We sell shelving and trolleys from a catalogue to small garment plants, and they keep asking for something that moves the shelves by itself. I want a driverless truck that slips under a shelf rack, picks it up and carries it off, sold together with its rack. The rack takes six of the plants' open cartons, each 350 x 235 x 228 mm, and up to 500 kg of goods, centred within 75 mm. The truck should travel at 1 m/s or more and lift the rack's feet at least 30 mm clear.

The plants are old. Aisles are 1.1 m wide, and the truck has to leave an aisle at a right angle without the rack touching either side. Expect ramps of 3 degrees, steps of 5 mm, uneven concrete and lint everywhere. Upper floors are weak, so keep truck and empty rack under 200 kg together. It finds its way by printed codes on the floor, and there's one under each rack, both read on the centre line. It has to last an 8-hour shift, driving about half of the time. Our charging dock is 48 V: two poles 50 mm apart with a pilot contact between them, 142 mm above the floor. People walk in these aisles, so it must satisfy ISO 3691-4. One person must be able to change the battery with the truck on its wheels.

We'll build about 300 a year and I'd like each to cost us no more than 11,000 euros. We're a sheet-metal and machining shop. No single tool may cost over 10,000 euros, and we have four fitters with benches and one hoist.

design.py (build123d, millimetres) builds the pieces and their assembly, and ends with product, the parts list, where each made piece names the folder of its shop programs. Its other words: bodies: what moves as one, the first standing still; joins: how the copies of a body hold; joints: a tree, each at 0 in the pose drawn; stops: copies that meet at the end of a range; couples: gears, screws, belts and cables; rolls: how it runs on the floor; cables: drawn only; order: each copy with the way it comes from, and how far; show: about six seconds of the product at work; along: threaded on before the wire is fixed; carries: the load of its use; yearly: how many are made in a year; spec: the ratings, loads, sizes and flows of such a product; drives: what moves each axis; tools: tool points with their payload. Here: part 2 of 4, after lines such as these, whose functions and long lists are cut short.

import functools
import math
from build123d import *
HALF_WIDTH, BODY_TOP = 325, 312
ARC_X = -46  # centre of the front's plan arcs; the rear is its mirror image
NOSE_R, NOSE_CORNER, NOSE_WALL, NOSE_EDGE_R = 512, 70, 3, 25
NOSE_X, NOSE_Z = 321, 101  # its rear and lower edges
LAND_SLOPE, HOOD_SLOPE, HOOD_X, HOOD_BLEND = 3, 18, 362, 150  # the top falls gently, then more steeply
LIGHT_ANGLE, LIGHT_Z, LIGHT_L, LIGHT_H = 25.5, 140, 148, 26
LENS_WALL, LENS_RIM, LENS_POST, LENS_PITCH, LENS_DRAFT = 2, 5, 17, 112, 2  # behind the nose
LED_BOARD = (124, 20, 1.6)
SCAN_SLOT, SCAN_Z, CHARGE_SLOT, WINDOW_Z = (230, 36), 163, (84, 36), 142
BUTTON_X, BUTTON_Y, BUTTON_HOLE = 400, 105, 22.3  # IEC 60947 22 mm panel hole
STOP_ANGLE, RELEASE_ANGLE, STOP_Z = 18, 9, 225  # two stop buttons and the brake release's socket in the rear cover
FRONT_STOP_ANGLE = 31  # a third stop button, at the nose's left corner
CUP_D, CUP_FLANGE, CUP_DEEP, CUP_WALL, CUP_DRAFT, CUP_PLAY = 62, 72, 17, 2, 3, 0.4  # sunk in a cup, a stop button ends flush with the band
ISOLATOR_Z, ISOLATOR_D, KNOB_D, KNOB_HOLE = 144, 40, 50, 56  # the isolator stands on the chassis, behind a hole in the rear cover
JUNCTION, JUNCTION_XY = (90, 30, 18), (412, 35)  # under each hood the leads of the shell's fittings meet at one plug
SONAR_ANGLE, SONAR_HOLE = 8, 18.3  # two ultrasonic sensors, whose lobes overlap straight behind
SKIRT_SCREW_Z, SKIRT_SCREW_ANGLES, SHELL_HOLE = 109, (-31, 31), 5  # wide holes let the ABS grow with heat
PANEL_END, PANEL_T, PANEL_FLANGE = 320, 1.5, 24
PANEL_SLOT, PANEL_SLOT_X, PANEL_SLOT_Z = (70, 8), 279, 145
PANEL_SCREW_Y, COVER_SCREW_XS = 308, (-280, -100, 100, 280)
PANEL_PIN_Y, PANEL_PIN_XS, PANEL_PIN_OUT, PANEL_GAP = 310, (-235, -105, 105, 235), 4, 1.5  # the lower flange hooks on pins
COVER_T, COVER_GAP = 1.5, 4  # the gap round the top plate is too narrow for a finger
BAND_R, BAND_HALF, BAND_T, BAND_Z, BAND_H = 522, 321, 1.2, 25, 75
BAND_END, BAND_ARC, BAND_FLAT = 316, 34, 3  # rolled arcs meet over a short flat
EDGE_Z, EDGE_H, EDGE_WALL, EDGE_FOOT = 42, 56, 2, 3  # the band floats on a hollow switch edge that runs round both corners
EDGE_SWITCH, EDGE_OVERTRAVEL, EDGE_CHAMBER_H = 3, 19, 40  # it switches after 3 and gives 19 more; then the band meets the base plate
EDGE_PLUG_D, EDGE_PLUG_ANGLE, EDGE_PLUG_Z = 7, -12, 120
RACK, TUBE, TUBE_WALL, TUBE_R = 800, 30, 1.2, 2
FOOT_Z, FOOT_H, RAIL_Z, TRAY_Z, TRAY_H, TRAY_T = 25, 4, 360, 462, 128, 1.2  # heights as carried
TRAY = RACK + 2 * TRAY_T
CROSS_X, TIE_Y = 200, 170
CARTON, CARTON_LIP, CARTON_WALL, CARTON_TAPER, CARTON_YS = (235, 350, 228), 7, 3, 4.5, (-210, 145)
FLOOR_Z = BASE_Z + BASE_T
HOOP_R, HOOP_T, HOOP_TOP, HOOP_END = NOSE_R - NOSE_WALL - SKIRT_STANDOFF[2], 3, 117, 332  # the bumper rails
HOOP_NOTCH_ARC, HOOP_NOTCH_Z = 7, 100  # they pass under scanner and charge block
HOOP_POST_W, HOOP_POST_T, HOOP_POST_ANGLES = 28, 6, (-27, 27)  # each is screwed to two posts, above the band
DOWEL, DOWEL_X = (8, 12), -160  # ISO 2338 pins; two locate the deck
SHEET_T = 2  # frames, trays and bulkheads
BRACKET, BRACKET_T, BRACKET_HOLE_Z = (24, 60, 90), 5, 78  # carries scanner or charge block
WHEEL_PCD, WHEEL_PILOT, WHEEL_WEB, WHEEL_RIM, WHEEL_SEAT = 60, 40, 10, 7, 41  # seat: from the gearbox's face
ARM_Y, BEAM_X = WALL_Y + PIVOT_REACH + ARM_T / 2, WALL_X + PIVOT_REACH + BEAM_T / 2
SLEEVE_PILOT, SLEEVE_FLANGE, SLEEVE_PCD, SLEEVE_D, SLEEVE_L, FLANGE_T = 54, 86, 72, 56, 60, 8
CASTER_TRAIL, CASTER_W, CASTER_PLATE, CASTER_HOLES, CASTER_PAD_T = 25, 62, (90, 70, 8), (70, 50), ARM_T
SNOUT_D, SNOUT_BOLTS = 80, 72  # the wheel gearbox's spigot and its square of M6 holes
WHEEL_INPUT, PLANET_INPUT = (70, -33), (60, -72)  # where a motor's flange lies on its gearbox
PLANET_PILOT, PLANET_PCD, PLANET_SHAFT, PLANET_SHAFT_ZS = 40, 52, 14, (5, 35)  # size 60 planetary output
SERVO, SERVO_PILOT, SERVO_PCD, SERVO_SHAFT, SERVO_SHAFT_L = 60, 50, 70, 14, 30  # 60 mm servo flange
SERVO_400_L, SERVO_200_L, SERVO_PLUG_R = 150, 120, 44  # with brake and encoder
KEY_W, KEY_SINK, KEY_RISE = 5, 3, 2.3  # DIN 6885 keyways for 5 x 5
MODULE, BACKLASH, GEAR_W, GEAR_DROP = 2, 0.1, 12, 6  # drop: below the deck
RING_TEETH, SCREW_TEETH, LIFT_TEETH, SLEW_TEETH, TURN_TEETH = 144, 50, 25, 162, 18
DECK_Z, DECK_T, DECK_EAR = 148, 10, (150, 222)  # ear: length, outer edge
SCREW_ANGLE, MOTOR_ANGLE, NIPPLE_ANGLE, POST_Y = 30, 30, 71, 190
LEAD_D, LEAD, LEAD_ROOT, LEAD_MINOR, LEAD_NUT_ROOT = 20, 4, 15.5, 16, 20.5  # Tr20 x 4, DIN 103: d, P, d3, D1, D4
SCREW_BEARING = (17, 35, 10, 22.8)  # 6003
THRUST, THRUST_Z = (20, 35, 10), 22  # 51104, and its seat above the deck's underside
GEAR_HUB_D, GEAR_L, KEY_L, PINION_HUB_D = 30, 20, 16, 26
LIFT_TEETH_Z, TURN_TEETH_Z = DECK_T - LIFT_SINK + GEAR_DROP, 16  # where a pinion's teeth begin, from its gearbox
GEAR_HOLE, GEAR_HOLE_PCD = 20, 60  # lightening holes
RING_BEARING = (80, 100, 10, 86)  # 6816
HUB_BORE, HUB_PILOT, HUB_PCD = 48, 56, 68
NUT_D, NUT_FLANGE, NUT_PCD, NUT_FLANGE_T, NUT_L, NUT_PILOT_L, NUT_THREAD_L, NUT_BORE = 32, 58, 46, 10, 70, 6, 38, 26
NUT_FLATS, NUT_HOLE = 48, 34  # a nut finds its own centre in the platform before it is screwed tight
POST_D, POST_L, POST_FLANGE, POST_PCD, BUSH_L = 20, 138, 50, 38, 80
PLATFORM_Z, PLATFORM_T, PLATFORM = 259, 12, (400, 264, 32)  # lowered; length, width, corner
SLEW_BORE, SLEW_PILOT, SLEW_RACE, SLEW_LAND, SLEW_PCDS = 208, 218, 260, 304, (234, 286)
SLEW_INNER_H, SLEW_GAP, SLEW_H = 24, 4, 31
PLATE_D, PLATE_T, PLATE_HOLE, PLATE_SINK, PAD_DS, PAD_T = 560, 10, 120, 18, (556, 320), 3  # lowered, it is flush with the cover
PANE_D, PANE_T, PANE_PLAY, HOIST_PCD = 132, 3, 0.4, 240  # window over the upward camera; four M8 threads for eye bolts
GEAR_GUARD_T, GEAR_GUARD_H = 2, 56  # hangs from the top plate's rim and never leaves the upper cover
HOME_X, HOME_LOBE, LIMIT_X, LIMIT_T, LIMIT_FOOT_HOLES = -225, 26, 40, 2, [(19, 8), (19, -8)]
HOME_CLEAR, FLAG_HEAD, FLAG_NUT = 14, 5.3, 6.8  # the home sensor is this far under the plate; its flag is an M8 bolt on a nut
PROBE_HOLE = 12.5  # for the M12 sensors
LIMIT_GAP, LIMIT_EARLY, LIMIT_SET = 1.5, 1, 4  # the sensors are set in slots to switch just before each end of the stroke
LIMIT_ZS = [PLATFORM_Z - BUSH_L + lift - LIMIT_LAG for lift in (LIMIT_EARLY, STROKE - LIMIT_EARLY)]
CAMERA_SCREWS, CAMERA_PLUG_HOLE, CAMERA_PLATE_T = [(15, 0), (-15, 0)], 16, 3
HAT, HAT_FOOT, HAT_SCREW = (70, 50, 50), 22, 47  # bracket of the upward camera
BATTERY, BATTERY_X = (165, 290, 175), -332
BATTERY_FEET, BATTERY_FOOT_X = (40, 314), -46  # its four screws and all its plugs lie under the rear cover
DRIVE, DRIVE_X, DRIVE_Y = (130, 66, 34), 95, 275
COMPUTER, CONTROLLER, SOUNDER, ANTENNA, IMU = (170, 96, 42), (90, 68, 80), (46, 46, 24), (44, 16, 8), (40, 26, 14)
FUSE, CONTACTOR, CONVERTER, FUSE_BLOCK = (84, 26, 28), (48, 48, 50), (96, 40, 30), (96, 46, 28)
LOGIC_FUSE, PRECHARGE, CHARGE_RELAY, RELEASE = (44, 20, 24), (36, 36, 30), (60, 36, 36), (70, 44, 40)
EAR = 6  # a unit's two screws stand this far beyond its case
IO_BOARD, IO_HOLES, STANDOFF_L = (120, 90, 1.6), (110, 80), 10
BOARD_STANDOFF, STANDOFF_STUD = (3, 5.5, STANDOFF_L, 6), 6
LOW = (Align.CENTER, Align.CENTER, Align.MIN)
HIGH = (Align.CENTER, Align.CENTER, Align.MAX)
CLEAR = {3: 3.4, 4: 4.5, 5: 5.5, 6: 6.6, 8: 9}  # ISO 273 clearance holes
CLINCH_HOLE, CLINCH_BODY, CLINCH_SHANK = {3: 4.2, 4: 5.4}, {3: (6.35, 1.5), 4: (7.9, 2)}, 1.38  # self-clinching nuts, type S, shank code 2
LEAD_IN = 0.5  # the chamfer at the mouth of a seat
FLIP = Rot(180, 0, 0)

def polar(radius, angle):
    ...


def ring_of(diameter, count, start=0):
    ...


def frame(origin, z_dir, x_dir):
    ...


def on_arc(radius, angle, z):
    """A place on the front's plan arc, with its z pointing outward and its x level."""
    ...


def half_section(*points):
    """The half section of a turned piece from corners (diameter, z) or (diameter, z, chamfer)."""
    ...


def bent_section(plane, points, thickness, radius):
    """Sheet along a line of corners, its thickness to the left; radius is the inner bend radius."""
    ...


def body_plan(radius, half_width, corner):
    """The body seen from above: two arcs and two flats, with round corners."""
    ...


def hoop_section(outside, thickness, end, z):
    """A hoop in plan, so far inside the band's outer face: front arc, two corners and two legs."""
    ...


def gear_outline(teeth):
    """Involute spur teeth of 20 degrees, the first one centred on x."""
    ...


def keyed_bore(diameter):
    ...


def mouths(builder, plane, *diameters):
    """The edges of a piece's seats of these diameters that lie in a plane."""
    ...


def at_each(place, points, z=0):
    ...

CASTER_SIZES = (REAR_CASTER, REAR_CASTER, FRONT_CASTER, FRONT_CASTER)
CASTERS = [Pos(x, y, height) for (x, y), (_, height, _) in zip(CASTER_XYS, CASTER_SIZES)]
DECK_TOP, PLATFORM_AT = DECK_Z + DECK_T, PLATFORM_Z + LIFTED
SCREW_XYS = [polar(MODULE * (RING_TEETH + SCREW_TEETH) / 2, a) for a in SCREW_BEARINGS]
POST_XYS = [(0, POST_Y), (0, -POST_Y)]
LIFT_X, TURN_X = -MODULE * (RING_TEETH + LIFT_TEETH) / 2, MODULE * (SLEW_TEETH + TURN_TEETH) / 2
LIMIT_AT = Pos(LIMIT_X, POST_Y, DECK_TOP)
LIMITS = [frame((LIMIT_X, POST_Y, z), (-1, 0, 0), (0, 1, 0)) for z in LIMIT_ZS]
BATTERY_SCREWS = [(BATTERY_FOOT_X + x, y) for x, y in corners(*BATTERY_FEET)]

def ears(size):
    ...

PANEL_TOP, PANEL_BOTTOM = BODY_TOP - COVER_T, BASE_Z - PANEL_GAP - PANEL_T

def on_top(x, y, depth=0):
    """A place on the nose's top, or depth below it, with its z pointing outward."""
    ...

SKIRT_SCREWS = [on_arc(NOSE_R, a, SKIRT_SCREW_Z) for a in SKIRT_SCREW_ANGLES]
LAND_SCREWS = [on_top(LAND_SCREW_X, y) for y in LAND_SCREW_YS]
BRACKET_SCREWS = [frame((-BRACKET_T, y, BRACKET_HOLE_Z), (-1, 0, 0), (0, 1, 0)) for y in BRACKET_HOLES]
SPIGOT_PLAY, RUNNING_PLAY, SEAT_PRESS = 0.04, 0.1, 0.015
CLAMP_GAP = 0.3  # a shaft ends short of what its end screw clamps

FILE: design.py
def make_screw_gear():
    top = -GEAR_DROP
    with BuildPart() as gear:
        extrude(Pos(0, 0, top) * gear_outline(SCREW_TEETH), GEAR_W, dir=(0, 0, -1))
        revolve(half_section((0, top), (GEAR_HUB_D, top), (GEAR_HUB_D, top - GEAR_L, 0.5), (0, top - GEAR_L)), Axis.Z)
        with PolarLocations(GEAR_HOLE_PCD / 2, 6):
            Hole(GEAR_HOLE / 2, GEAR_L + GEAR_DROP)
        extrude(keyed_bore(SCREW_BEARING[0]), -GEAR_L - GEAR_DROP, mode=Mode.SUBTRACT)
        with Locations((0, 0, top), Pos(0, 0, top - GEAR_L) * FLIP):
            Cone(SCREW_BEARING[0] / 2 - 0.5, SCREW_BEARING[0] / 2 + 0.5, 1, align=HIGH, mode=Mode.SUBTRACT)
    return gear.part


def ring_gear_web():
    """The six windows that leave the ring gear its spokes."""
    with BuildSketch() as web:
        for k in range(6):
            SlotArc(CenterArc((0, 0), 95, 60 * k - 7, 14), 60)
    return web.sketch


def make_ring_gear():
    seat, width, shoulder = RING_BEARING[1] - 2 * SEAT_PRESS, RING_BEARING[2], RING_BEARING[1] - 4
    with BuildPart() as gear:
        extrude(gear_outline(RING_TEETH), GEAR_W, dir=(0, 0, 1))
        extrude(ring_gear_web(), GEAR_W, dir=(0, 0, 1), mode=Mode.SUBTRACT)
        revolve(half_section((0, 0), (seat + 1, 0), (seat, 0.5), (seat, width), (shoulder, width), (shoulder, GEAR_W), (0, GEAR_W)),
                Axis.Z, mode=Mode.SUBTRACT)
    return gear.part


def make_gear_hub():
    journal, _, width, shoulder = RING_BEARING
    top, pilot = GEAR_W + GEAR_DROP, HUB_PILOT - SPIGOT_PLAY
    with BuildPart() as hub:
        revolve(half_section(
            (HUB_BORE, CLAMP_GAP, 1), (journal, CLAMP_GAP, 0.5), (journal, width), (shoulder - 1, width, 0.3), (shoulder - 1, top, 0.5),
            (pilot, top), (pilot, top + 5, 0.5), (HUB_BORE, top + 5, 1)), Axis.Z)
        with PolarLocations(HUB_PCD / 2, 4):
            Hole(CLEAR[5] / 2, top)
    return hub.part


def camera_seat():
    with BuildSketch() as seat:
        Circle(CAMERA_PLUG_HOLE / 2)
        with Locations(*CAMERA_SCREWS):
            Circle(CLEAR[3] / 2)
    return seat.sketch


def make_camera_plate():
    with BuildPart() as plate:
        with BuildSketch():
            Circle(RING_BEARING[3] / 2 - 0.5)
            add(camera_seat(), mode=Mode.SUBTRACT)
            with PolarLocations(HUB_PCD / 2, 4):
                Circle(CLEAR[5] / 2, mode=Mode.SUBTRACT)
        extrude(amount=-CAMERA_PLATE_T)
    return plate.part


def make_camera_bracket():
    length, width, height = HAT
    side = [(length / 2 + HAT_FOOT, 0), (length / 2 - SHEET_T, 0), (length / 2 - SHEET_T, height - SHEET_T)]
    with BuildPart() as hat:
        extrude(bent_section(Plane.XZ, [(-x, z) for x, z in side] + side[::-1], SHEET_T, SHEET_T), width / 2, both=True)
        extrude(Pos(0, 0, height) * camera_seat(), -SHEET_T, mode=Mode.SUBTRACT)
        with Locations((HAT_SCREW, 0, SHEET_T), (-HAT_SCREW, 0, SHEET_T)):
            Hole(CLEAR[4] / 2, SHEET_T)
    return hat.part


def make_limit_bracket():
    with BuildPart() as bracket:
        section = [(0, LIMIT_ZS[1] + 14 - DECK_TOP), (0, 0), (28, 0)]
        extrude(bent_section(Plane.XZ, section, LIMIT_T, LIMIT_T), 15, both=True)
        with Locations(*[(x, y, LIMIT_T) for x, y in LIMIT_FOOT_HOLES]):
            Hole(CLEAR[4] / 2, LIMIT_T)
        with BuildSketch(*[LIMIT_AT.inverse() * place for place in LIMITS]):
            SlotCenterToCenter(LIMIT_SET, PROBE_HOLE, rotation=90)
        extrude(amount=-LIMIT_T, mode=Mode.SUBTRACT)
    return bracket.part


PINION_END = PLANET_SHAFT_ZS[1] + CLAMP_GAP


def pinion(teeth, teeth_z):
    start = PLANET_SHAFT_ZS[0]
    with BuildPart() as gear:
        extrude(Pos(0, 0, teeth_z) * gear_outline(teeth), PINION_END - teeth_z, dir=(0, 0, 1))
        revolve(half_section((0, start), (PINION_HUB_D, start, 0.5), (PINION_HUB_D, PINION_END), (0, PINION_END)), Axis.Z)
        extrude(keyed_bore(PLANET_SHAFT), PINION_END, mode=Mode.SUBTRACT)
        with Locations((0, 0, PINION_END), Pos(0, 0, start) * FLIP):
            Cone(PLANET_SHAFT / 2 - 0.5, PLANET_SHAFT / 2 + 0.5, 1, align=HIGH, mode=Mode.SUBTRACT)
    return gear.part


def make_lift_pinion():
    return pinion(LIFT_TEETH, LIFT_TEETH_Z)


def make_turn_pinion():
    return pinion(TURN_TEETH, TURN_TEETH_Z)


def hanger(bore, length):
    """A bronze sleeve under the platform that works only in its lower end: a lift nut or a guide bush. Its wide upper bore is the grease cup."""
    pilot, shoulder = NUT_D - SPIGOT_PLAY, NUT_THREAD_L - length
    with BuildPart() as sleeve:
        revolve(half_section(
            (bore, -length, 1), (NUT_D, -length, 1), (NUT_D, -NUT_FLANGE_T), (NUT_FLANGE, -NUT_FLANGE_T, 0.5), (NUT_FLANGE, 0, 0.5), (pilot, 0),
            (pilot, NUT_PILOT_L, 0.5), (NUT_BORE, NUT_PILOT_L, 0.5), (NUT_BORE, shoulder), (bore, shoulder)), Axis.Z)
        with PolarLocations(NUT_PCD / 2, 4, 45):
            Hole(2.5, NUT_FLANGE_T)
        Box(2 * NUT_FLANGE, NUT_FLATS, 3 * length, mode=Mode.INTERSECT)  # two flats clock it
    return sleeve.part


def make_lift_nut():
    return hanger(LEAD_D, NUT_L)


def make_guide_bush():
    return hanger(POST_D, BUSH_L)


def make_guide_post():
    pilot, post = POST_D - SPIGOT_PLAY, POST_D - RUNNING_PLAY
    with BuildPart() as guide:
        revolve(half_section(
            (0, 2 - DECK_T), (pilot, 2 - DECK_T, 0.5), (pilot, 0), (POST_FLANGE, 0, 0.5), (POST_FLANGE, FLANGE_T, 0.5), (post, FLANGE_T),
            (post, POST_L, 1), (0, POST_L)), Axis.Z)
        with PolarLocations(POST_PCD / 2, 4, 45):
            Hole(CLEAR[5] / 2, FLANGE_T)
    return guide.part


def platform_seats():
    return [((0, 0), SLEW_PILOT), ((TURN_X, 0), PLANET_PILOT), *((p, NUT_D) for p in POST_XYS)]


GEARBOX_SINK_D, GEARBOX_SINK = 9.5, 5.5


def make_platform():
    corner = PLATFORM[2]
    with BuildPart() as platform:
        with BuildSketch() as plan:
            RectangleRounded(*PLATFORM)
            SlotCenterToCenter(2 * POST_Y, 2 * corner, rotation=90)
            with Locations((TURN_X, 0)):
                Circle(42)
            with Locations((HOME_X / 2, 0)):
                SlotCenterToCenter(-HOME_X, HOME_LOBE)
            fillet([v for v in plan.vertices() if abs(v.Y) < 40 and abs(abs(v.X) - PLATFORM[0] / 2) < 0.1
                    or abs(abs(v.X) - corner) + abs(abs(v.Y) - PLATFORM[1] / 2) < 0.1], 12)
            for centre, diameter in platform_seats():
                with Locations(centre):
                    Circle(diameter / 2, mode=Mode.SUBTRACT)
            with Locations(*SCREW_XYS):
                Circle(NUT_HOLE / 2, mode=Mode.SUBTRACT)
            with Locations((-162, 0)):
                SlotOverall(110, 46, rotation=90, mode=Mode.SUBTRACT)
            with Locations(*SCREW_XYS, *POST_XYS):
                with PolarLocations(NUT_PCD / 2, 4, 45):
                    Circle(CLEAR[5] / 2, mode=Mode.SUBTRACT)
            with PolarLocations(SLEW_PCDS[0] / 2, 8, 22.5):
                Circle(4, mode=Mode.SUBTRACT)
            with Locations((HOME_X, 0)):
                Circle(PROBE_HOLE / 2, mode=Mode.SUBTRACT)
        extrude(amount=PLATFORM_T)
        with Locations((TURN_X, 0, PLATFORM_T)):
            with PolarLocations(PLANET_PCD / 2, 4, 45 + MOTOR_ANGLE):
                CounterBoreHole(CLEAR[5] / 2, GEARBOX_SINK_D / 2, GEARBOX_SINK, PLATFORM_T)
        for z, seats in ((PLATFORM_T, [SLEW_PILOT]), (0, (PLANET_PILOT, NUT_D))):
            chamfer(mouths(platform, Plane.XY.offset(z), *seats), LEAD_IN)
    return platform.part


# ================================================================ turntable
def make_top_plate():
    with BuildPart() as plate:
        with BuildSketch():
            Circle(PLATE_D / 2)
            Circle(PLATE_HOLE / 2, mode=Mode.SUBTRACT)
            with Locations((HOME_X, 0), *ring_of(HOIST_PCD, 4, 45)):  # M8 for the home flag and the eye bolts
                Circle(4, mode=Mode.SUBTRACT)
        extrude(amount=PLATE_T)
        with Locations((0, 0, PLATE_T)):
            Hole((PANE_D + PANE_PLAY) / 2, PANE_T)
            with PolarLocations(SLEW_PCDS[1] / 2, 8, 22.5):
                CounterSinkHole(CLEAR[8] / 2, PLATE_SINK / 2, PLATE_T, 90)
    return plate.part


def make_camera_window():
    """Keeps dirt and fingers out of the lift."""
    with BuildPart() as pane:
        Cylinder(PANE_D / 2, PANE_T, align=LOW)
    return pane.part


def make_gear_guard():
    with BuildPart() as guard:
        Cylinder(PLATE_D / 2, GEAR_GUARD_H, align=HIGH)
        Hole(PLATE_D / 2 - GEAR_GUARD_T)
    return guard.part


def make_grip_pad():
    with BuildPart() as pad:
        with BuildSketch():
            Circle(PAD_DS[0] / 2)
            Circle(PAD_DS[1] / 2, mode=Mode.SUBTRACT)
        extrude(amount=PAD_T)
    return pad.part


# ================================================================ covers
@functools.cache
def nose_body(inset=0, rear=NOSE_X, bottom=NOSE_Z):
    """The nose as a solid, or the room inside it."""
    land, hood = on_top(NOSE_X, 0, inset), on_top(BUTTON_X, 0, inset)
    back, tip = (land * Pos(-60, 0, 0)).position, (hood * Pos(120, 0, 0)).position
    knee = Axis(back, land.x_axis.direction).intersect(Plane(hood))
    with BuildPart() as nose:
        with BuildSketch(Plane.XZ) as side:
            Polygon((back.X, bottom), (tip.X, bottom), (tip.X, tip.Z), (knee.X, knee.Z), (back.X, back.Z), align=None)
            fillet(side.vertices().sort_by_distance((knee.X, knee.Z))[0], HOOD_BLEND - inset)
        extrude(amount=NOSE_R, both=True)
        extrude(body_plan(NOSE_R - inset, HALF_WIDTH - inset, NOSE_CORNER - inset), 2 * BODY_TOP, mode=Mode.INTERSECT)
        brow = [e for e in nose.edges() if min(v.Z for v in e.vertices()) > STOP_Z and e.center().X > back.X + 1
                and (e.geom_type != GeomType.LINE or abs(e.center().Y) > 1)]
        fillet(brow, NOSE_EDGE_R - inset)
        split(bisect_by=Plane.YZ.offset(rear))
    return nose.part


LIGHTS = [on_arc(NOSE_R, side * LIGHT_ANGLE, LIGHT_Z) for side in (1, -1)]
BUTTONS = [on_top(BUTTON_X, side * BUTTON_Y) for side in (1, -1)]
FRONT_CUP, *REAR_CUPS = (on_arc(NOSE_R, a, STOP_Z) for a in (FRONT_STOP_ANGLE, STOP_ANGLE, -STOP_ANGLE))
RELEASE_HOLE, KNOB_WINDOW = on_arc(NOSE_R, RELEASE_ANGLE, STOP_Z), on_arc(NOSE_R, HOOP_POST_ANGLES[1], ISOLATOR_Z)
SONAR_HOLES = [on_arc(NOSE_R, side * SONAR_ANGLE, WINDOW_Z) for side in (1, -1)]
SCAN_WINDOW, WINDOW = (on_arc(NOSE_R, 0, z) for z in (SCAN_Z, WINDOW_Z))
WINDOW_R, LIGHT_PLAY = 8, 0.4


@functools.cache
def end_shell():
    """The vacuum-formed shell that nose and rear cover share, with its screw holes."""
    with BuildPart() as shell:
        add(nose_body())
        add(nose_body(NOSE_WALL, NOSE_X - 2, NOSE_Z - 2), mode=Mode.SUBTRACT)
        with Locations(*SKIRT_SCREWS, *LAND_SCREWS):
            Cylinder(SHELL_HOLE / 2, 12, mode=Mode.SUBTRACT)
    return shell.part


def make_nose():
    with BuildPart() as nose:
        add(end_shell())
        with BuildSketch(*LIGHTS):
            SlotOverall(LIGHT_L + LIGHT_PLAY, LIGHT_H + LIGHT_PLAY)
        extrude(amount=15, both=True, mode=Mode.SUBTRACT)
        with BuildSketch(SCAN_WINDOW):  # the laser scanner looks out here, through no pane
            RectangleRounded(*SCAN_SLOT, WINDOW_R)
        extrude(amount=25, both=True, mode=Mode.SUBTRACT)
        with Locations(*BUTTONS):
            Cylinder(BUTTON_HOLE / 2, 12, mode=Mode.SUBTRACT)
        with Locations(FRONT_CUP):
            Cylinder((CUP_D + CUP_PLAY) / 2, 12, mode=Mode.SUBTRACT)
    return nose.part


def make_rear_cover():
    with BuildPart() as cover:
        add(end_shell())
        with BuildSketch(WINDOW):  # the charging dock reaches in here
            RectangleRounded(*CHARGE_SLOT, WINDOW_R)
        extrude(amount=15, both=True, mode=Mode.SUBTRACT)
        for diameter, places in ((CUP_D + CUP_PLAY, REAR_CUPS), (KNOB_HOLE, [KNOB_WINDOW]), (BUTTON_HOLE, [RELEASE_HOLE]), (SONAR_HOLE, SONAR_HOLES)):
            with Locations(*places):
                Cylinder(diameter / 2, 12, mode=Mode.SUBTRACT)
    return cover.part


def lens_face(radius):
    """All that lies behind a cylinder about the nose's plan axis, seen from a place on the nose."""
    with BuildPart() as behind:
        with Locations((0, 0, -NOSE_R)):
            Cylinder(radius, 4 * LIGHT_H, rotation=(90, 0, 0))
    return behind.part


def lens_skins():
    """The lens as its cavity forms it, and the room that its core fills."""
    seat, deep = NOSE_R - NOSE_WALL, LENS_POST + 4
    shrink = 2 * (deep - 8) * math.tan(math.radians(LENS_DRAFT))
    with BuildPart() as outside:
        with BuildSketch(Plane.XY.offset(-deep)):
            SlotOverall(LIGHT_L + shrink - 0.3, LIGHT_H + shrink - 0.3)
        extrude(amount=deep + 2, taper=LENS_DRAFT)
        add(lens_face(NOSE_R + 0.5), mode=Mode.INTERSECT)
        with BuildPart():  # the rim that is bonded behind the nose
            with BuildSketch(Plane.XY.offset(-deep)):
                SlotOverall(LIGHT_L + 2 * LENS_RIM, LIGHT_H + 2 * LENS_RIM)
            extrude(amount=deep, taper=LENS_DRAFT)
            add(lens_face(seat), mode=Mode.INTERSECT)
    with BuildPart() as room:
        with BuildSketch(Plane.XY.offset(-deep)):
            SlotOverall(LIGHT_L + shrink - 2 * LENS_WALL, LIGHT_H + shrink - 2 * LENS_WALL)
        extrude(amount=deep, taper=LENS_DRAFT)
        add(lens_face(NOSE_R + 0.5 - LENS_WALL), mode=Mode.INTERSECT)
        add(lens_face(seat - LENS_WALL))
    return outside.part, room.part


def make_lens():
    outside, room = lens_skins()
    with BuildPart() as lens:
        add(outside)
        add(room, mode=Mode.SUBTRACT)
        with BuildSketch(Plane.XY.offset(-LENS_POST)):  # two posts for the LED board
            with GridLocations(LENS_PITCH, 0, 2, 1):
                Circle(3)
        extrude(amount=LENS_POST - 3.7, taper=-1)
        with Locations((0, 0, -LENS_POST)):
            with GridLocations(LENS_PITCH, 0, 2, 1):
                Cone(1.25, 1.1, LENS_POST - 4.5, align=LOW, mode=Mode.SUBTRACT)
    return lens.part


def cup_cone(inset):
    """The outside of a stop cup, or the room in it, run on past its flange."""
    floor = inset - CUP_DEEP - CUP_WALL
    with BuildPart() as cone:
        with BuildSketch(Plane.XY.offset(floor)):
            Circle(CUP_D / 2 - inset + floor * math.tan(math.radians(CUP_DRAFT)))
        extrude(amount=2 * CUP_WALL - floor, taper=-CUP_DRAFT)
        fillet(cone.edges().group_by(Axis.Z)[0], 2 * CUP_WALL - inset)
    return cone.part


def make_stop_cup():
    """Its curved flange is bonded onto the shell, and is the stop button's yellow ground."""
    with BuildPart() as cup:
        Cylinder(CUP_FLANGE / 2, 4 * CUP_WALL)
        add(lens_face(NOSE_R), mode=Mode.SUBTRACT)
        add(cup_cone(0))
        add(lens_face(NOSE_R + CUP_WALL), mode=Mode.INTERSECT)
        add(cup_cone(CUP_WALL), mode=Mode.SUBTRACT)
        Hole(BUTTON_HOLE / 2)
    return cup.part


def make_side_panel():
    """Its lower flange is hooked on four pins, its top is swung in over the side frame, and the cover's screws hold it."""
    lip = HALF_WIDTH - PANEL_FLANGE
    with BuildPart() as panel:
        section = [(lip, PANEL_BOTTOM), (HALF_WIDTH, PANEL_BOTTOM), (HALF_WIDTH, PANEL_TOP), (lip, PANEL_TOP)]
        extrude(bent_section(Plane.YZ, section, PANEL_T, PANEL_T), PANEL_END, both=True)
        with BuildSketch(Plane.XZ.offset(-HALF_WIDTH)):
            with Locations((PANEL_SLOT_X, PANEL_SLOT_Z), (-PANEL_SLOT_X, PANEL_SLOT_Z)):
                SlotOverall(*PANEL_SLOT)
        extrude(amount=PANEL_T, mode=Mode.SUBTRACT)
        with Locations(*[(x, PANEL_PIN_Y, PANEL_BOTTOM) for x in PANEL_PIN_XS]):
            Cylinder(CLEAR[DOWEL[0]] / 2, 4 * PANEL_T, mode=Mode.SUBTRACT)
        with Locations(*[(x, PANEL_SCREW_Y, PANEL_TOP) for x in COVER_SCREW_XS]):
            Cylinder(CLEAR[4] / 2, 4 * PANEL_T, mode=Mode.SUBTRACT)
    return panel.part


def make_upper_cover():
    with BuildPart() as cover:
        with BuildSketch():
            RectangleRounded(2 * PANEL_END, 2 * (HALF_WIDTH - 2 * PANEL_T), 2)
            Circle(PLATE_D / 2 + COVER_GAP, mode=Mode.SUBTRACT)
            with Locations(*[(x, side * PANEL_SCREW_Y) for x in COVER_SCREW_XS for side in (1, -1)]):
                Circle(CLEAR[4] / 2, mode=Mode.SUBTRACT)
        extrude(amount=COVER_T)
    return cover.part


def make_bumper_band():
    """It is bonded to the switch edge and to nothing else, so it gives from ahead, at a corner and from the side."""
    with BuildPart() as band:
        extrude(hoop_section(0, BAND_T, BAND_END, BAND_Z), BAND_H, dir=(0, 0, 1))
    return band.part


# ================================================================ rack
LEG_AT = (RACK - TUBE) / 2
POST_Z, LEG_TOP = RAIL_Z + TUBE, TRAY_Z + TUBE


def rack_tube(length):
    with BuildPart() as tube:
        with BuildSketch():
            RectangleRounded(TUBE, TUBE, TUBE_R)
            RectangleRounded(TUBE - 2 * TUBE_WALL, TUBE - 2 * TUBE_WALL, TUBE_R - TUBE_WALL, mode=Mode.SUBTRACT)
        extrude(amount=length / 2, both=True)
    return tube.part


def make_rack_leg():
    return rack_tube(LEG_TOP - FOOT_Z - FOOT_H)


def make_rack_rail():
    return rack_tube(RACK - 2 * TUBE)


def make_rack_tie():
    return rack_tube(2 * CROSS_X - TUBE)


def make_rack_stub():
    return rack_tube(LEG_AT - CROSS_X - TUBE)


def make_rack_post():
    return rack_tube(TRAY_Z - POST_Z)


def make_tray():
    with BuildPart() as tray:
        with BuildSketch():
            RectangleRounded(RACK - 1, RACK - 1, TUBE_R)
        extrude(amount=TRAY_T)
    return tray.part


def make_tray_rim():
    """Two sides of the rim; its end butts on the start of the other."""
    half = TRAY / 2
    with BuildPart() as rim:
        extrude(bent_section(Plane.XY, [(-half, -half), (half, -half), (half, RACK / 2)], TRAY_T, TRAY_T), TRAY_H, dir=(0, 0, 1))
    return rim.part


def make_leg_plug():
    inside = TUBE - 2 * TUBE_WALL + 0.08  # a tight fit
    with BuildPart() as plug:
        with BuildSketch():
            RectangleRounded(TUBE, TUBE, TUBE_R)
        extrude(amount=FOOT_H)
        fillet(plug.edges().group_by(Axis.Z)[0], 1.5)
        with BuildSketch(Plane.XY.offset(FOOT_H)):
            RectangleRounded(inside, inside, TUBE_R - TUBE_WALL)
            Rectangle(inside - 5, inside - 5, mode=Mode.SUBTRACT)
        extrude(amount=13)
    return plug.part


def make_carton():
    length, width, height = CARTON
    inset = CARTON_LIP + height * math.tan(math.radians(CARTON_TAPER))
    with BuildPart() as carton:
        with BuildSketch():
            RectangleRounded(length - 2 * inset, width - 2 * inset, 6)
        with BuildSketch(Plane.XY.offset(height)):
            RectangleRounded(length - 2 * CARTON_LIP, width - 2 * CARTON_LIP, 6)
        loft()
        with BuildSketch(Plane.XY.offset(height)):
            RectangleRounded(length - 0.5, width - 0.5, 8)
        extrude(amount=-CARTON_LIP)
        with BuildSketch(Plane.XY.offset(CARTON_WALL)):
            RectangleRounded(length - 2 * (inset + CARTON_WALL), width - 2 * (inset + CARTON_WALL), 3)
        with BuildSketch(Plane.XY.offset(height)):
            RectangleRounded(length - 2 * (CARTON_LIP + CARTON_WALL), width - 2 * (CARTON_LIP + CARTON_WALL), 3)
        loft(mode=Mode.SUBTRACT)
    return carton.part


# ================================================================ circuit boards
IO_SOCKETS = {  # keyed sockets in two rows
    **{name: (x, 32) for name, x in (("supply", -42), ("nose", -16), ("sounder", 5), ("computer", 25))},
    **{name: (x, -32) for name, x in (("bus", -33), ("low limit", 0), ("high limit", 15))},
    "controller": (38, 0)}
LED_LEAD = (0, -6)


def make_io_board():
    with BuildPart() as board:
        with BuildSketch():
            Rectangle(*IO_BOARD[:2])
            with GridLocations(*IO_HOLES, 2, 2):
                Circle(1.6, mode=Mode.SUBTRACT)
        extrude(amount=IO_BOARD[2])
    return board.part


def make_led_board():
    with BuildPart() as board:
        with BuildSketch():
            Rectangle(*LED_BOARD[:2])
            with GridLocations(LENS_PITCH, 0, 2, 1):
                Circle(1.6, mode=Mode.SUBTRACT)
        extrude(amount=LED_BOARD[2])
    return board.part


# ================================================================ standard parts
def socket_screw(size, length, head, key, deep):
    """A shank below z = 0 under a head of (diameter, z) corners, with its hexagon socket."""
    top = head[-1][1]
    with BuildPart() as screw:
        revolve(half_section((0, -length), (size, -length, 0.1 * size), *head, (0, top)), Axis.Z)
        with BuildSketch(Plane.XY.offset(top)):
            RegularPolygon(key / 2, 6, major_radius=False)
        extrude(amount=-deep, mode=Mode.SUBTRACT)
    return screw.part


@functools.cache
def make_cap_screw(size, length):  # ISO 4762
    head, key = {3: (5.5, 2.5), 4: (7, 3), 5: (8.5, 4), 6: (10, 5), 8: (13, 6)}[size]
    return socket_screw(size, length, [(size, 0), (head, 0), (head, size, 0.1 * size)], key, 0.55 * size)


@functools.cache
def make_button_screw(size, length):  # ISO 7380
    head, key, high = {3: (5.7, 2), 4: (7.6, 2.5), 6: (10.5, 4), 8: (14, 5)}[size] + (0.55 * size,)
    dome = [(size, 0), (head, 0), (head, 0.15 * high), (0.9 * head, 0.4 * high), (0.7 * head, 0.75 * high), (1.2 * key, high)]
    return socket_screw(size, length, dome, key, 0.6 * high)


@functools.cache
def make_countersunk_screw(size, length):  # ISO 10642
    return socket_screw(size, length, [(size, -0.62 * size), (2.24 * size, 0)], 0.625 * size, 0.4 * size)


@functools.cache
def make_tapping_screw():  # 2.9 x 9.5, pan head
    with BuildPart() as screw:
        revolve(half_section((0, -9.5), (0.6, -9.5), (2.9, -7.2), (2.9, 0), (5.5, 0), (5.5, 1.4), (3.6, 2.4), (0, 2.4)), Axis.Z)
        with Locations((0, 0, 2.4), Pos(0, 0, 2.4) * Rot(0, 0, 90)):
            Box(3, 0.6, 2.4, mode=Mode.SUBTRACT)
    return screw.part


def hexagon_8(height):
    """The chamfered hexagon of an M8 bolt or nut."""
    with BuildPart() as hexagon:
        with BuildSketch():
            RegularPolygon(6.5, 6, major_radius=False)
        extrude(amount=height)
        revolve(half_section((0, 0), (13, 0), (15.6, 1), (15.6, height - 1), (13, height), (0, height)), Axis.Z, mode=Mode.INTERSECT)
    return hexagon.part

def make_home_flag():  # ISO 4017 M8 x 16
    with BuildPart() as bolt:
        add(hexagon_8(FLAG_HEAD))
        revolve(half_section((0, -16), (8, -16, 0.6), (8, 0), (0, 0)), Axis.Z)
    return bolt.part


def make_flag_nut():  # ISO 4032 M8
    with BuildPart() as nut:
        add(hexagon_8(FLAG_NUT))
        Hole(4)
    return nut.part


@functools.cache
def make_dowel():  # ISO 2338
    diameter, length = DOWEL
    with BuildPart() as pin:
        revolve(half_section((0, 0), (diameter, 0, 0.8), (diameter, length, 0.8), (0, length)), Axis.Z)
    return pin.part


NIPPLE_THREAD_L = 5.5


def make_grease_nipple():  # DIN 71412 A, M6
    with BuildPart() as nipple:
        with BuildSketch():
            RegularPolygon(3.5, 6, major_radius=False)
        extrude(amount=3)
        revolve(half_section((0, -NIPPLE_THREAD_L), (6, -NIPPLE_THREAD_L, 0.6), (6, 3), (4.9, 4.4), (4.9, 5.8), (6.5, 6.8), (6.5, 7.9), (3.2, 10.5),
                             (0, 10.5)), Axis.Z)
        with Locations((0, 0, 3)):
            Cylinder(1.25, NIPPLE_THREAD_L + 3, align=HIGH, mode=Mode.SUBTRACT)
    return nipple.part


THICK_6, THICK_8 = (6.4, 17, 3), (8.4, 23, 4)  # washers to DIN 6340


@functools.cache
def make_washer(size):
    bore, outside, thickness = size
    with BuildPart() as washer:
        Cylinder(outside / 2, thickness, align=LOW)
        Hole(bore / 2)
    return washer.part


@functools.cache
def make_thin_nut(size, across, height):
    with BuildPart() as nut:
        with BuildSketch():
            RegularPolygon(across / 2, 6, major_radius=False)
            Circle(size / 2, mode=Mode.SUBTRACT)
        extrude(amount=height)
    return nut.part


@functools.cache
def make_clinch_nut(size):
    (outside, height), shank = CLINCH_BODY[size], CLINCH_HOLE[size] + 0.02  # its knurled collar bites into the sheet
    with BuildPart() as nut:
        revolve(half_section((size, -height), (outside, -height, 0.3), (outside, 0), (shank, 0), (shank, CLINCH_SHANK, 0.2), (size, CLINCH_SHANK)), Axis.Z)
    return nut.part


@functools.cache
def make_standoff(sizes):
    size, across, length, depth = sizes
    with BuildPart() as standoff:
        with BuildSketch():
            RegularPolygon(across / 2, 6, major_radius=False)
        extrude(amount=length)
        Cylinder(size / 2, STANDOFF_STUD, align=HIGH)
        with Locations((0, 0, length)):
            Hole(size / 2, depth)
    return standoff.part


@functools.cache
def make_key():  # DIN 6885 A
    with BuildPart() as key:
        with BuildSketch():
            SlotOverall(KEY_L, KEY_W)
        extrude(amount=KEY_W)
        chamfer(key.faces().sort_by(Axis.Z)[0].edges() + key.faces().sort_by(Axis.Z)[-1].edges(), 0.3)
    return key.part


@functools.cache
def make_inner_ring(bearing):
    bore, outside, width, over = bearing
    with BuildPart() as ring:
        revolve(half_section((bore, 0, 0.3), (over, 0), (over, width), (bore, width, 0.3)), Axis.Z)
    return ring.part


@functools.cache
def make_outer_ring(bearing):
    """The outer ring with its balls and seals."""
    bore, outside, width, over = bearing
    lip = outside - (over - bore) * 0.8
    with BuildPart() as ring:
        revolve(half_section((over + 0.06, 0.4), (lip, 0.4), (lip, 0), (outside, 0, 0.3), (outside, width, 0.3), (lip, width),
                             (lip, width - 0.4), (over + 0.06, width - 0.4)), Axis.Z)
    return ring.part


THRUST_BALL, THRUST_WASHER = 5.5, 3.4
THRUST_RACE = (THRUST[0] + THRUST[1]) / 4


def make_thrust_housing_washer():
    with BuildPart() as washer:
        Cylinder(THRUST[1] / 2, THRUST_WASHER, align=LOW)
        Hole(THRUST[0] / 2 + 0.5)
        with Locations((0, 0, THRUST[2] / 2 + 0.09)):
            Torus(THRUST_RACE, 0.52 * THRUST_BALL, mode=Mode.SUBTRACT)
    return washer.part


def make_thrust_shaft_washer():
    """The shaft washer with the ring of balls under it."""
    with BuildPart() as washer:
        with Locations((0, 0, THRUST[2])):
            Cylinder(THRUST[1] / 2, THRUST_WASHER, align=HIGH)
            Hole(THRUST[0] / 2)
        with Locations((0, 0, THRUST[2] / 2)):
            Torus(THRUST_RACE, THRUST_BALL / 2)
    return washer.part


@functools.cache
def make_grommet(size):
    hole, bore = size
    lip = 2 * hole - bore - 2
    with BuildPart() as grommet:
        revolve(half_section((bore, 2, 0.8), (lip, 2, 1), (lip, 0), (hole, 0), (hole, -SHEET_T), (lip, -SHEET_T),
                             (lip, -SHEET_T - 2, 1), (bore, -SHEET_T - 2, 0.8)), Axis.Z)
    return grommet.part


# ================================================================ bought drive units
def servo_plugs(length):
    """The power and brake plug, and the encoder plug."""
    return [frame((SERVO_PLUG_R, 0, z), (1, 0, 0), (0, 0, 1)) for z in (-length + 80, -length + 22)]


def servo_core(length, play):
    return [(0, 10 - length - play), (15 + play, 10 - length - play), (15 + play, 66 - length - play), (30 + 20 * play, 66 - length - play),
            (30 + 20 * play, -16 + play), (15 + play, -16 + play), (15 + play, 3)]


@functools.cache
def make_servo_stator(length):
    with BuildPart() as servo:
        with BuildSketch():
            RectangleRounded(SERVO, SERVO, 4)
        extrude(amount=-length)
        Cylinder(SERVO_PILOT / 2 - 0.02, 3, align=LOW)
        with Locations((0, 0, -FLANGE_T)):  # the corners are cut back for the screws
            with PolarLocations(SERVO_PCD / 2 + 5, 4, 45):
                Box(21, 30, length, align=HIGH, mode=Mode.SUBTRACT)
        with PolarLocations(SERVO_PCD / 2, 4, 45):
            Hole(CLEAR[5] / 2, FLANGE_T)
        for z in (34 - length, 64 - length):  # seams between encoder, brake and stator
            with BuildSketch(Plane.XY.offset(z)):
                Rectangle(SERVO + 2, SERVO + 2)
                Rectangle(SERVO - 1.5, SERVO - 1.5, mode=Mode.SUBTRACT)
            extrude(amount=1, mode=Mode.SUBTRACT)
        with Locations(*servo_plugs(length)):
            Cylinder(8, SERVO_PLUG_R - SERVO / 2, align=HIGH)
        revolve(half_section(*servo_core(length, 0.05), (0, 3)), Axis.Z, mode=Mode.SUBTRACT)
    return servo.part


def shaft_key(diameter, z, length):
    """The key that a bought shaft comes with."""
    with BuildPart() as key:
        with BuildSketch(Plane.YZ):
            with Locations((0, z)):
                SlotOverall(length, KEY_W - 0.02, rotation=90)
        extrude(amount=diameter / 2 + KEY_W - KEY_SINK)
    return key.part


@functools.cache
def make_servo_rotor(length):
    with BuildPart() as rotor:
        revolve(half_section(*servo_core(length, 0), (SERVO_SHAFT, 3), (SERVO_SHAFT, SERVO_SHAFT_L, 0.5), (0, SERVO_SHAFT_L)), Axis.Z)
        add(shaft_key(SERVO_SHAFT, 18, 20))
    return rotor.part


def input_shaft(reach, play):
    """A gearbox's input hub and bevel shaft along z from the motor's flange, or the room for it."""
    return [(26 + play, 5 - play), (26 + play, 34 + play), (14 + play, 34 + play), (14 + play, reach - 11 + 20 * play), (0, reach - 11 + 20 * play)]


@functools.cache
def make_gearbox_input(reach):
    with BuildPart() as hub:
        revolve(half_section((0, 5), *input_shaft(reach, 0)), Axis.Z)
        extrude(keyed_bore(SERVO_SHAFT), SERVO_SHAFT_L + 1, mode=Mode.SUBTRACT)
    return hub.part


def motor_adapter(reach, case):
    """The square bell that takes a 60 mm servo, and the room and holes in it."""
    with BuildPart() as bell:
        with BuildSketch():
            RectangleRounded(SERVO, SERVO, 4)
        extrude(amount=reach - case / 2)
    with BuildPart() as room:
        revolve(half_section((0, 0), (SERVO_PILOT, 0), (SERVO_PILOT, 3.5), (22, 3.5), (22, 4.95), *input_shaft(reach, 0.05)), Axis.Z)
        with PolarLocations(SERVO_PCD / 2, 4, 45):
            Cylinder(2.5, 12, align=LOW)
    place = frame((reach, 0, 0), (-1, 0, 0), (0, 1, 0))
    return place * bell.part, place * room.part


SNOUT_L, WHEEL_CASE = 30, 66


def wheel_shaft(play):
    return [(0, -56 - play), (20 + play, -56 - play), (20 + play, -8 - play), (56 + play, -8 - play), (56 + play, 20 + play), (44 + play, 20 + play)]


@functools.cache
def make_wheel_gearbox_case():
    bell, room = (Pos(0, 0, WHEEL_INPUT[1]) * part for part in motor_adapter(WHEEL_INPUT[0], WHEEL_CASE))
    with BuildPart() as case:
        with BuildSketch():
            RectangleRounded(SNOUT_BOLTS + 18, SNOUT_BOLTS + 18, 9)
        extrude(amount=-12)
        with BuildSketch():
            RectangleRounded(WHEEL_CASE, WHEEL_CASE, 5)
        extrude(amount=-WHEEL_CASE)
        revolve(half_section((0, 0), (SNOUT_D - SPIGOT_PLAY, 0), (SNOUT_D - SPIGOT_PLAY, SNOUT_L, 1), (0, SNOUT_L)), Axis.Z)
        add(bell)
        add(room, mode=Mode.SUBTRACT)
        revolve(half_section(*wheel_shaft(0.05), (44.05, SNOUT_L), (0, SNOUT_L)), Axis.Z, mode=Mode.SUBTRACT)
        with GridLocations(SNOUT_BOLTS, SNOUT_BOLTS, 2, 2):
            Cylinder(3, 12, align=HIGH, mode=Mode.SUBTRACT)
    return case.part


@functools.cache
def make_wheel_gearbox_output():
    pilot = WHEEL_PILOT - SPIGOT_PLAY
    with BuildPart() as output:
        revolve(half_section(*wheel_shaft(0), (44, SNOUT_L + 1), (76, SNOUT_L + 1), (76, WHEEL_SEAT, 0.5), (pilot, WHEEL_SEAT),
                             (pilot, WHEEL_SEAT + 6, 0.5), (0, WHEEL_SEAT + 6)), Axis.Z)
        with Locations((0, 0, WHEEL_SEAT)):
            with PolarLocations(WHEEL_PCD / 2, 6, 30):
                Hole(4, WHEEL_SEAT - SNOUT_L)
    return output.part


def planet_shaft(play):
    return [(0, -92 - play), (20 + play, -92 - play), (20 + play, -38 - play), (38 + play, -38 - play), (38 + play, -14 + play), (17 + play, -14 + play)]


@functools.cache
def make_planet_gearbox_case():
    reach, drop = PLANET_INPUT
    bell, room = (Pos(0, 0, drop) * part for part in motor_adapter(reach, SERVO))
    with BuildPart() as case:
        Cylinder(SERVO / 2 - 0.1, -drop, align=HIGH)
        Cylinder(PLANET_PILOT / 2 - SPIGOT_PLAY / 2, 3, align=LOW)
        with BuildSketch(Plane.XY.offset(drop)):
            RectangleRounded(SERVO, SERVO, 4)
        extrude(amount=SERVO / 2, both=True)
        add(bell)
        add(room, mode=Mode.SUBTRACT)
        revolve(half_section(*planet_shaft(0.05), (17.05, 3), (0, 3)), Axis.Z, mode=Mode.SUBTRACT)
        with PolarLocations(PLANET_PCD / 2, 4, 45):
            Cylinder(2.5, 12, align=HIGH, mode=Mode.SUBTRACT)
    return case.part


@functools.cache
def make_planet_gearbox_output():
    start, end = PLANET_SHAFT_ZS
    with BuildPart() as output:
        revolve(half_section(*planet_shaft(0), (17, start), (PLANET_SHAFT, start), (PLANET_SHAFT, end, 0.5), (0, end)), Axis.Z)
        add(shaft_key(PLANET_SHAFT, (start + end) / 2, 25))
        with Locations((0, 0, end)):
            Hole(3, 14)
    return output.part


def slew_race(play):
    middle = (SLEW_GAP + SLEW_INNER_H) / 2
    return [(SLEW_RACE + play, middle - 5), (SLEW_RACE + 10 + play, middle), (SLEW_RACE + play, middle + 5)]


SLEW_SINK = 9


def make_slewing_inner():
    pilot = SLEW_PILOT - 2 * SPIGOT_PLAY
    with BuildPart() as ring:
        revolve(half_section((SLEW_BORE, -3), (pilot, -3, 0.5), (pilot, 0), (SLEW_RACE, 0), *slew_race(0), (SLEW_RACE, SLEW_INNER_H),
                             (SLEW_BORE, SLEW_INNER_H, 1)), Axis.Z)
        with Locations((0, 0, SLEW_INNER_H)):
            with PolarLocations(SLEW_PCDS[0] / 2, 8, 22.5):
                CounterBoreHole(CLEAR[8] / 2, 7, SLEW_SINK, SLEW_INNER_H)
    return ring.part


def make_slewing_outer():
    with BuildPart() as ring:
        extrude(Pos(0, 0, SLEW_GAP) * gear_outline(SLEW_TEETH), SLEW_INNER_H - SLEW_GAP, dir=(0, 0, 1))
        with Locations((0, 0, SLEW_H)):
            Cylinder(SLEW_LAND / 2, SLEW_H - SLEW_INNER_H, align=HIGH)
            with PolarLocations(SLEW_PCDS[1] / 2, 8, 22.5):
                Hole(4, 18)
        revolve(half_section((0, 0), (SLEW_RACE + 0.1, 0), *slew_race(0.1), (SLEW_RACE + 0.1, SLEW_H), (0, SLEW_H)), Axis.Z, mode=Mode.SUBTRACT)
    return ring.part


def caster_axle(size):
    return -CASTER_TRAIL, 0, size[0] / 2 - size[1]


CASTER_AXLES = [place * Pos(*caster_axle(size)) for place, size in zip(CASTERS, CASTER_SIZES)]


@functools.cache
def make_caster_plate():
    length, width, thickness = CASTER_PLATE
    with BuildPart() as plate:
        with BuildSketch():
            RectangleRounded(length, width, 8)
            with GridLocations(*CASTER_HOLES, 2, 2):
                Circle(4, mode=Mode.SUBTRACT)
        extrude(amount=-thickness)
        revolve(half_section((0, -thickness), (56, -thickness), (56, -12), (24, -12), (24, -18), (36, -18), (36, -22), (0, -22)), Axis.Z)
    return plate.part


@functools.cache
def make_caster_fork(size):
    x, _, z = caster_axle(size)
    with BuildPart() as fork:
        revolve(half_section((24.05, -12.05), (62, -12.05, 1), (62, -27, 2), (0, -27), (0, -22.05), (36.05, -22.05), (36.05, -17.95),
                             (24.05, -17.95)), Axis.Z)
        with BuildSketch(Plane.XZ):  # the leg between the twin wheels
            Polygon((-27, -26), (x - 14, z), (x + 12, z - 7), (24, -26), align=None)
            with Locations((x, z)):
                Circle(14)
                Circle(6.03, mode=Mode.SUBTRACT)
        extrude(amount=6, both=True)
    return fork.part


@functools.cache
def make_caster_wheels(size):
    tread, half = size[0], CASTER_W / 2
    side = [(12, 6.05), (24, 6.05), (24, 7), (tread, 7, 2), (tread, half, 2), (tread - 19, half), (tread - 23, half - 4), (24, half - 4), (20, half), (0, half)]
    with BuildPart() as wheels:
        revolve(half_section(*[(p[0], -p[1], *p[2:]) for p in side[::-1]], *side), Axis.Z)
    return wheels.part


# ================================================================ bought electrics
PLUG_H = 8
POLE_Y, POLE_D, PILOT_D, CHARGER_T = 25, 20, 10, 23
SOCKETS = {  # where each unit's plugs stand on its lid
    "drive": [(-45, 25), (20, 25), (45, 25)],  # supply, bus in, bus out: outside the gear guard's path
    "computer": [(-70 + 20 * k, -30) for k in range(8)],
    "controller": [(x, y) for y in (-20, 0, 20) for x in (-30, -10, 10, 30)],
    "fuse": [(-30, 0), (30, 0)],
    "logic fuse": [(-14, 0), (0, 0), (14, 0)],  # in, two outs
    "contactor": [(11, -12), (11, 12), (-12, -11), (-12, 11)],  # in, out, second lug of the input, coil
    "precharge": [(-9, -9), (9, -9), (0, 9)],  # in, out, coil
    "charge relay": [(18, 9), (-18, 9), (18, -9), (-18, -9)],  # battery side, its second lug, pole side, coil
    "converter": [(36, -9), (36, 9), (-36, 0)],
    "fuse block": [(36, 11), (36, -11), (-36, 11), (-36, -11), (-12, 11), (-12, -11), (12, 11), (12, -11)],  # four drives, plus, two minus, precharge
    "release": [(x, y) for y in (-10, 10) for x in (-20, 20)],
    "battery": [(-30, -90), (-40, 70), (-65, 70), (-15, 100)],  # plus, minus, its second lug, bus
    "junction": [(x, 0) for x in (-38, -25, 12, 25, 38, -6)],  # five fittings, the loom
    "small": [(0, 0)]}
DRIVE_PLUGS = [frame((x, -DRIVE[1] / 2 - PLUG_H, 18), (0, -1, 0), (1, 0, 0)) for x in (-18, 18, 45)]  # motor, encoder, home sensor or brake release


def housed(size, sockets, corner=3):
    """A cased unit on a foot plate with two ears, and its plugs."""
    length, width, height = size
    with BuildPart() as unit:
        with BuildSketch():
            RectangleRounded(length, width, corner)
        extrude(amount=height)
        chamfer(unit.edges().group_by(Axis.Z)[-1], 1)
        with BuildSketch():
            RectangleRounded(length + 4 * EAR, min(width, 24), 3)
            with Locations(*ears(size)):
                Circle(CLEAR[4] / 2, mode=Mode.SUBTRACT)
        extrude(amount=SHEET_T)
        with Locations(*[(x, y, height) for x, y in sockets]):
            Box(12, 12, PLUG_H, align=LOW)
    return unit.part


@functools.cache
def make_servo_drive():
    with BuildPart() as drive:
        add(housed(DRIVE, SOCKETS["drive"]))
        with Locations(*DRIVE_PLUGS[:2]):
            Box(24, 14, PLUG_H, align=HIGH)
        with Locations(DRIVE_PLUGS[2]):
            Box(12, 12, PLUG_H, align=HIGH)
        with Locations((0, DRIVE[1] / 2, DRIVE[2] / 2)):  # cooling fins
            with GridLocations(10, 0, 12, 1):
                Box(5, 16, DRIVE[2] - 8, mode=Mode.SUBTRACT)
    return drive.part


def make_computer():
    with BuildPart() as computer:
        add(housed(COMPUTER, SOCKETS["computer"]))
        with Locations((0, 15, COMPUTER[2])):  # cooling fins
            with GridLocations(10, 0, 16, 1):
                Box(6, 58, 16, mode=Mode.SUBTRACT)
    return computer.part


def make_safety_controller():
    return housed(CONTROLLER, SOCKETS["controller"])


def make_precharge_relay():
    return housed(PRECHARGE, SOCKETS["precharge"])


def make_charge_relay():
    return housed(CHARGE_RELAY, SOCKETS["charge relay"])


def make_release_unit():
    return housed(RELEASE, SOCKETS["release"])


def make_fuse_holder():
    return housed(FUSE, SOCKETS["fuse"])


def make_logic_fuse():
    return housed(LOGIC_FUSE, SOCKETS["logic fuse"])


def make_contactor():
    return housed(CONTACTOR, SOCKETS["contactor"], 20)


def make_converter():
    return housed(CONVERTER, SOCKETS["converter"])


def make_fuse_block():
    return housed(FUSE_BLOCK, SOCKETS["fuse block"])


def make_sounder():
    return housed(SOUNDER, SOCKETS["small"], 20)


@functools.cache
def make_antenna():
    return housed(ANTENNA, SOCKETS["small"])


def make_inertial_sensor():
    return housed(IMU, SOCKETS["small"])


def make_junction_block():
    *fittings, loom = [(x, y, JUNCTION[2]) for x, y in SOCKETS["junction"]]
    with BuildPart() as block:
        with BuildSketch():
            RectangleRounded(*JUNCTION[:2], 4)
        extrude(amount=JUNCTION[2])
        chamfer(block.edges().group_by(Axis.Z)[-1], 1)
        for radius, spots in ((5, fittings), (9, [loom])):
            with Locations(*spots):
                Cylinder(radius, PLUG_H, align=LOW)
    return block.part


def make_battery():
    length, width, height = BATTERY
    with BuildPart() as battery:
        with BuildSketch():
            RectangleRounded(length, width, 6)
        extrude(amount=height)
        chamfer(battery.edges().group_by(Axis.Z)[-1], 2)
        with BuildSketch():
            with Locations((BATTERY_FOOT_X, 0)):
                RectangleRounded(BATTERY_FEET[0] + 20, BATTERY_FEET[1] + 18, 4)
            with Locations(*BATTERY_SCREWS):
                Circle(CLEAR[6] / 2, mode=Mode.SUBTRACT)
        extrude(amount=4)
        with Locations(*[(x, y, height) for x, y in SOCKETS["battery"]]):
            Cylinder(9, PLUG_H, align=LOW)
        with BuildSketch(Plane.YZ.offset(20)):  # carrying handle
            with Locations((0, height)):
                RectangleRounded(130, 48, 10)
                RectangleRounded(110, 32, 4, mode=Mode.SUBTRACT)
        extrude(amount=16)
    return battery.part


CAMERA_BODY = (44, 44, 30)


@functools.cache
def make_code_camera():
    with BuildPart() as camera:
        with BuildSketch():
            RectangleRounded(*CAMERA_BODY[:2], 5)
        extrude(amount=CAMERA_BODY[2])
        revolve(half_section((0, 30), (54, 30), (54, 42, 1), (48, 42), (46, 39), (22, 39), (20, 42), (15, 42), (14, 38), (0, 39)), Axis.Z)  # ring light and lens
        Cylinder(6, PLUG_H, align=HIGH)
        with Locations(*CAMERA_SCREWS):
            Cylinder(1.5, 8, align=LOW, mode=Mode.SUBTRACT)
    return camera.part


OVER_RAIL, SCANNER_SIZE = HOOP_NOTCH_Z + 1 - FLOOR_Z, 60  # scanner and charge block begin just above the rail's notch
SCANNER_PLUGS = [frame((SCANNER_SIZE / 2, side * (SCANNER_SIZE / 2 + PLUG_H), OVER_RAIL + 18), (0, side, 0), (1, 0, 0)) for side in (1, -1)]


def make_laser_scanner():
    eye = SCAN_Z - FLOOR_Z
    with BuildPart() as scanner:
        with BuildSketch(Plane.XY.offset(OVER_RAIL)):
            RectangleRounded(SCANNER_SIZE, SCANNER_SIZE, 4, align=(Align.MIN, Align.CENTER))
        extrude(amount=eye - 17 - OVER_RAIL)
        with Locations((SCANNER_SIZE / 2, 0, eye - 17)):
            Cone(27, 23, 40, align=LOW)
        with Locations(*SCANNER_PLUGS):
            Cylinder(7, PLUG_H, align=HIGH)
        with Locations(*BRACKET_SCREWS):
            Hole(2, BRACKET_T + 10)
    return scanner.part


def make_charge_block():
    middle = WINDOW_Z - FLOOR_Z
    with BuildPart() as block:
        with BuildSketch(Plane.YZ):
            with Locations((0, OVER_RAIL)):
                RectangleRounded(CHARGE_SLOT[0] + 4, 63, 5, align=(Align.CENTER, Align.MIN))
        extrude(amount=15)
        with BuildSketch(Plane.YZ):
            with Locations((0, middle)):
                RectangleRounded(CHARGE_SLOT[0] - 4, CHARGE_SLOT[1] - 4, WINDOW_R - 2)
        extrude(amount=CHARGER_T)
        with Locations(*BRACKET_SCREWS):
            Hole(2, BRACKET_T + 10)
        with Locations(*CHARGE_CONTACTS):
            Hole(4, CHARGER_T)
    return block.part


CHARGE_CONTACTS = [frame((CHARGER_T, y, WINDOW_Z - FLOOR_Z), (1, 0, 0), (0, 1, 0)) for y in (-POLE_Y, POLE_Y, 0)]  # plus, minus, pilot


def charge_contact(diameter):
    with BuildPart() as contact:
        revolve(half_section((0, 2.5), (diameter, 2.5, 1), (diameter, 0), (8, 0), (8, -CHARGER_T), (14, -CHARGER_T), (14, -CHARGER_T - 8),
                             (0, -CHARGER_T - 8)), Axis.Z)
    return contact.part


def make_charge_pole():
    return charge_contact(POLE_D)


def make_pilot_contact():
    return charge_contact(PILOT_D)


EDGE_PLUG = Pos(ARC_X, 0, EDGE_PLUG_Z) * Pos(*polar(HOOP_R + EDGE_PLUG_D / 2 + 0.5, EDGE_PLUG_ANGLE))


@functools.cache
def make_switch_edge():
    """The contact chamber lies behind the band; the large one behind it folds up while the vehicle stops."""
    hollow = BAND_R - HOOP_R - EDGE_FOOT - EDGE_OVERTRAVEL
    chambers = ((hollow - EDGE_WALL - EDGE_SWITCH, EDGE_SWITCH, EDGE_CHAMBER_H), (hollow, EDGE_OVERTRAVEL, EDGE_H - 2 * EDGE_WALL))
    with BuildPart() as edge:
        extrude(hoop_section(BAND_T, BAND_R - BAND_T - HOOP_R, HOOP_END, EDGE_Z), EDGE_H, dir=(0, 0, 1))
        for inset, depth, height in chambers:
            extrude(hoop_section(inset, depth, HOOP_END, EDGE_Z + (EDGE_H - height) / 2), height, dir=(0, 0, 1), mode=Mode.SUBTRACT)
        with Locations(EDGE_PLUG):
            Cylinder(EDGE_PLUG_D / 2, EDGE_PLUG_Z - EDGE_Z - EDGE_H, align=HIGH)
    return edge.part


def barrel(size, length, head):
    """A threaded barrel below z = 0 under a head of (diameter, z) corners."""
    with BuildPart() as body:
        revolve(half_section((0, -length), (size - 4, -length), (size - 4, 6 - length), (size, 6 - length), (size, 0), *head), Axis.Z)
    return body.part


BUTTON_L, STOP_L, SONAR_L, ISOLATOR_L, PROBE_L = 30, 36, 24, 42, 45
PROBE_OUT = LIMIT_X - NUT_D / 2 - LIMIT_GAP
ISOLATOR_STUDS = (10, -10)


@functools.cache
def make_push_button():
    return barrel(22, BUTTON_L, [(25, 0), (25, 2, 0.8), (18, 2), (18, 0), (0, 0)])


@functools.cache
def make_button_cap():
    with BuildPart() as cap:
        revolve(half_section((0, 0), (17.8, 0), (17.8, 2, 0.3), (0, 2)), Axis.Z)
    return cap.part


def make_release_socket():
    """Its spring cap keeps the lint out."""
    return barrel(22, BUTTON_L, [(28, 0), (28, 3, 1), (20, 3), (20, 6, 1), (0, 6)])


@functools.cache
def make_stop_button_body():
    return barrel(22, STOP_L, [(29.5, 0), (29.5, 8, 1), (18, 8), (18, 4), (20, 4), (20, 1), (0, 1)])


@functools.cache
def make_stop_button_head():
    with BuildPart() as head:
        revolve(half_section((0, 1), (20, 1), (20, 4), (18, 4), (18, 13), (40, 13, 1), (40, 27), (0, 27)), Axis.Z)
        fillet(head.edges().group_by(Axis.Z)[-1], 8)
    return head.part


def make_isolator_body():
    with BuildPart() as body:
        Cylinder(11, 11, align=LOW)
        revolve(half_section((0, -ISOLATOR_L), (ISOLATOR_D, -ISOLATOR_L, 2), (ISOLATOR_D, -HOOP_POST_T, 2), (22, -HOOP_POST_T), (22, 0), (0, 0)), Axis.Z)
        with Locations((0, 0, 11)):
            Cylinder(4, 8, align=LOW)
        with Locations(*[(x, 0, -ISOLATOR_L) for x in ISOLATOR_STUDS]):
            Cylinder(5, PLUG_H, align=HIGH)
    return body.part


def make_isolator_knob():
    """Its disc shuts the hole in the rear cover, and its grip ends flush."""
    with BuildPart() as knob:
        with BuildSketch(Plane.XY.offset(11)):
            Circle(KNOB_D / 2)
        extrude(amount=3)
        with BuildSketch(Plane.XY.offset(11)):
            SlotOverall(KNOB_D - 6, 12, rotation=90)
        extrude(amount=13)
        with Locations((0, 0, 11)):
            Cylinder(3.97, 8, align=LOW, mode=Mode.SUBTRACT)
    return knob.part


@functools.cache
def make_ultrasonic_sensor():
    return barrel(18, SONAR_L, [(22, 0), (22, 4, 1), (14, 4), (14, 3), (0, 3)])


@functools.cache
def make_proximity_sensor():
    with BuildPart() as probe:
        revolve(half_section((0, -PROBE_L), (8, -PROBE_L), (12, 3 - PROBE_L), (12, 0, 0.5), (0, 0)), Axis.Z)
    return probe.part


# ================================================================ assembly
def bolted(places, points, z=0, flip=False):
    """Screw places on each of some units; flipped screws go in from below."""
    return [spot * FLIP if flip else spot for place in places for spot in at_each(place, points, z)]


ARMS = [frame((0, side * ARM_Y, 0), (0, -1, 0), (1, 0, 0)) for side in (1, -1)]
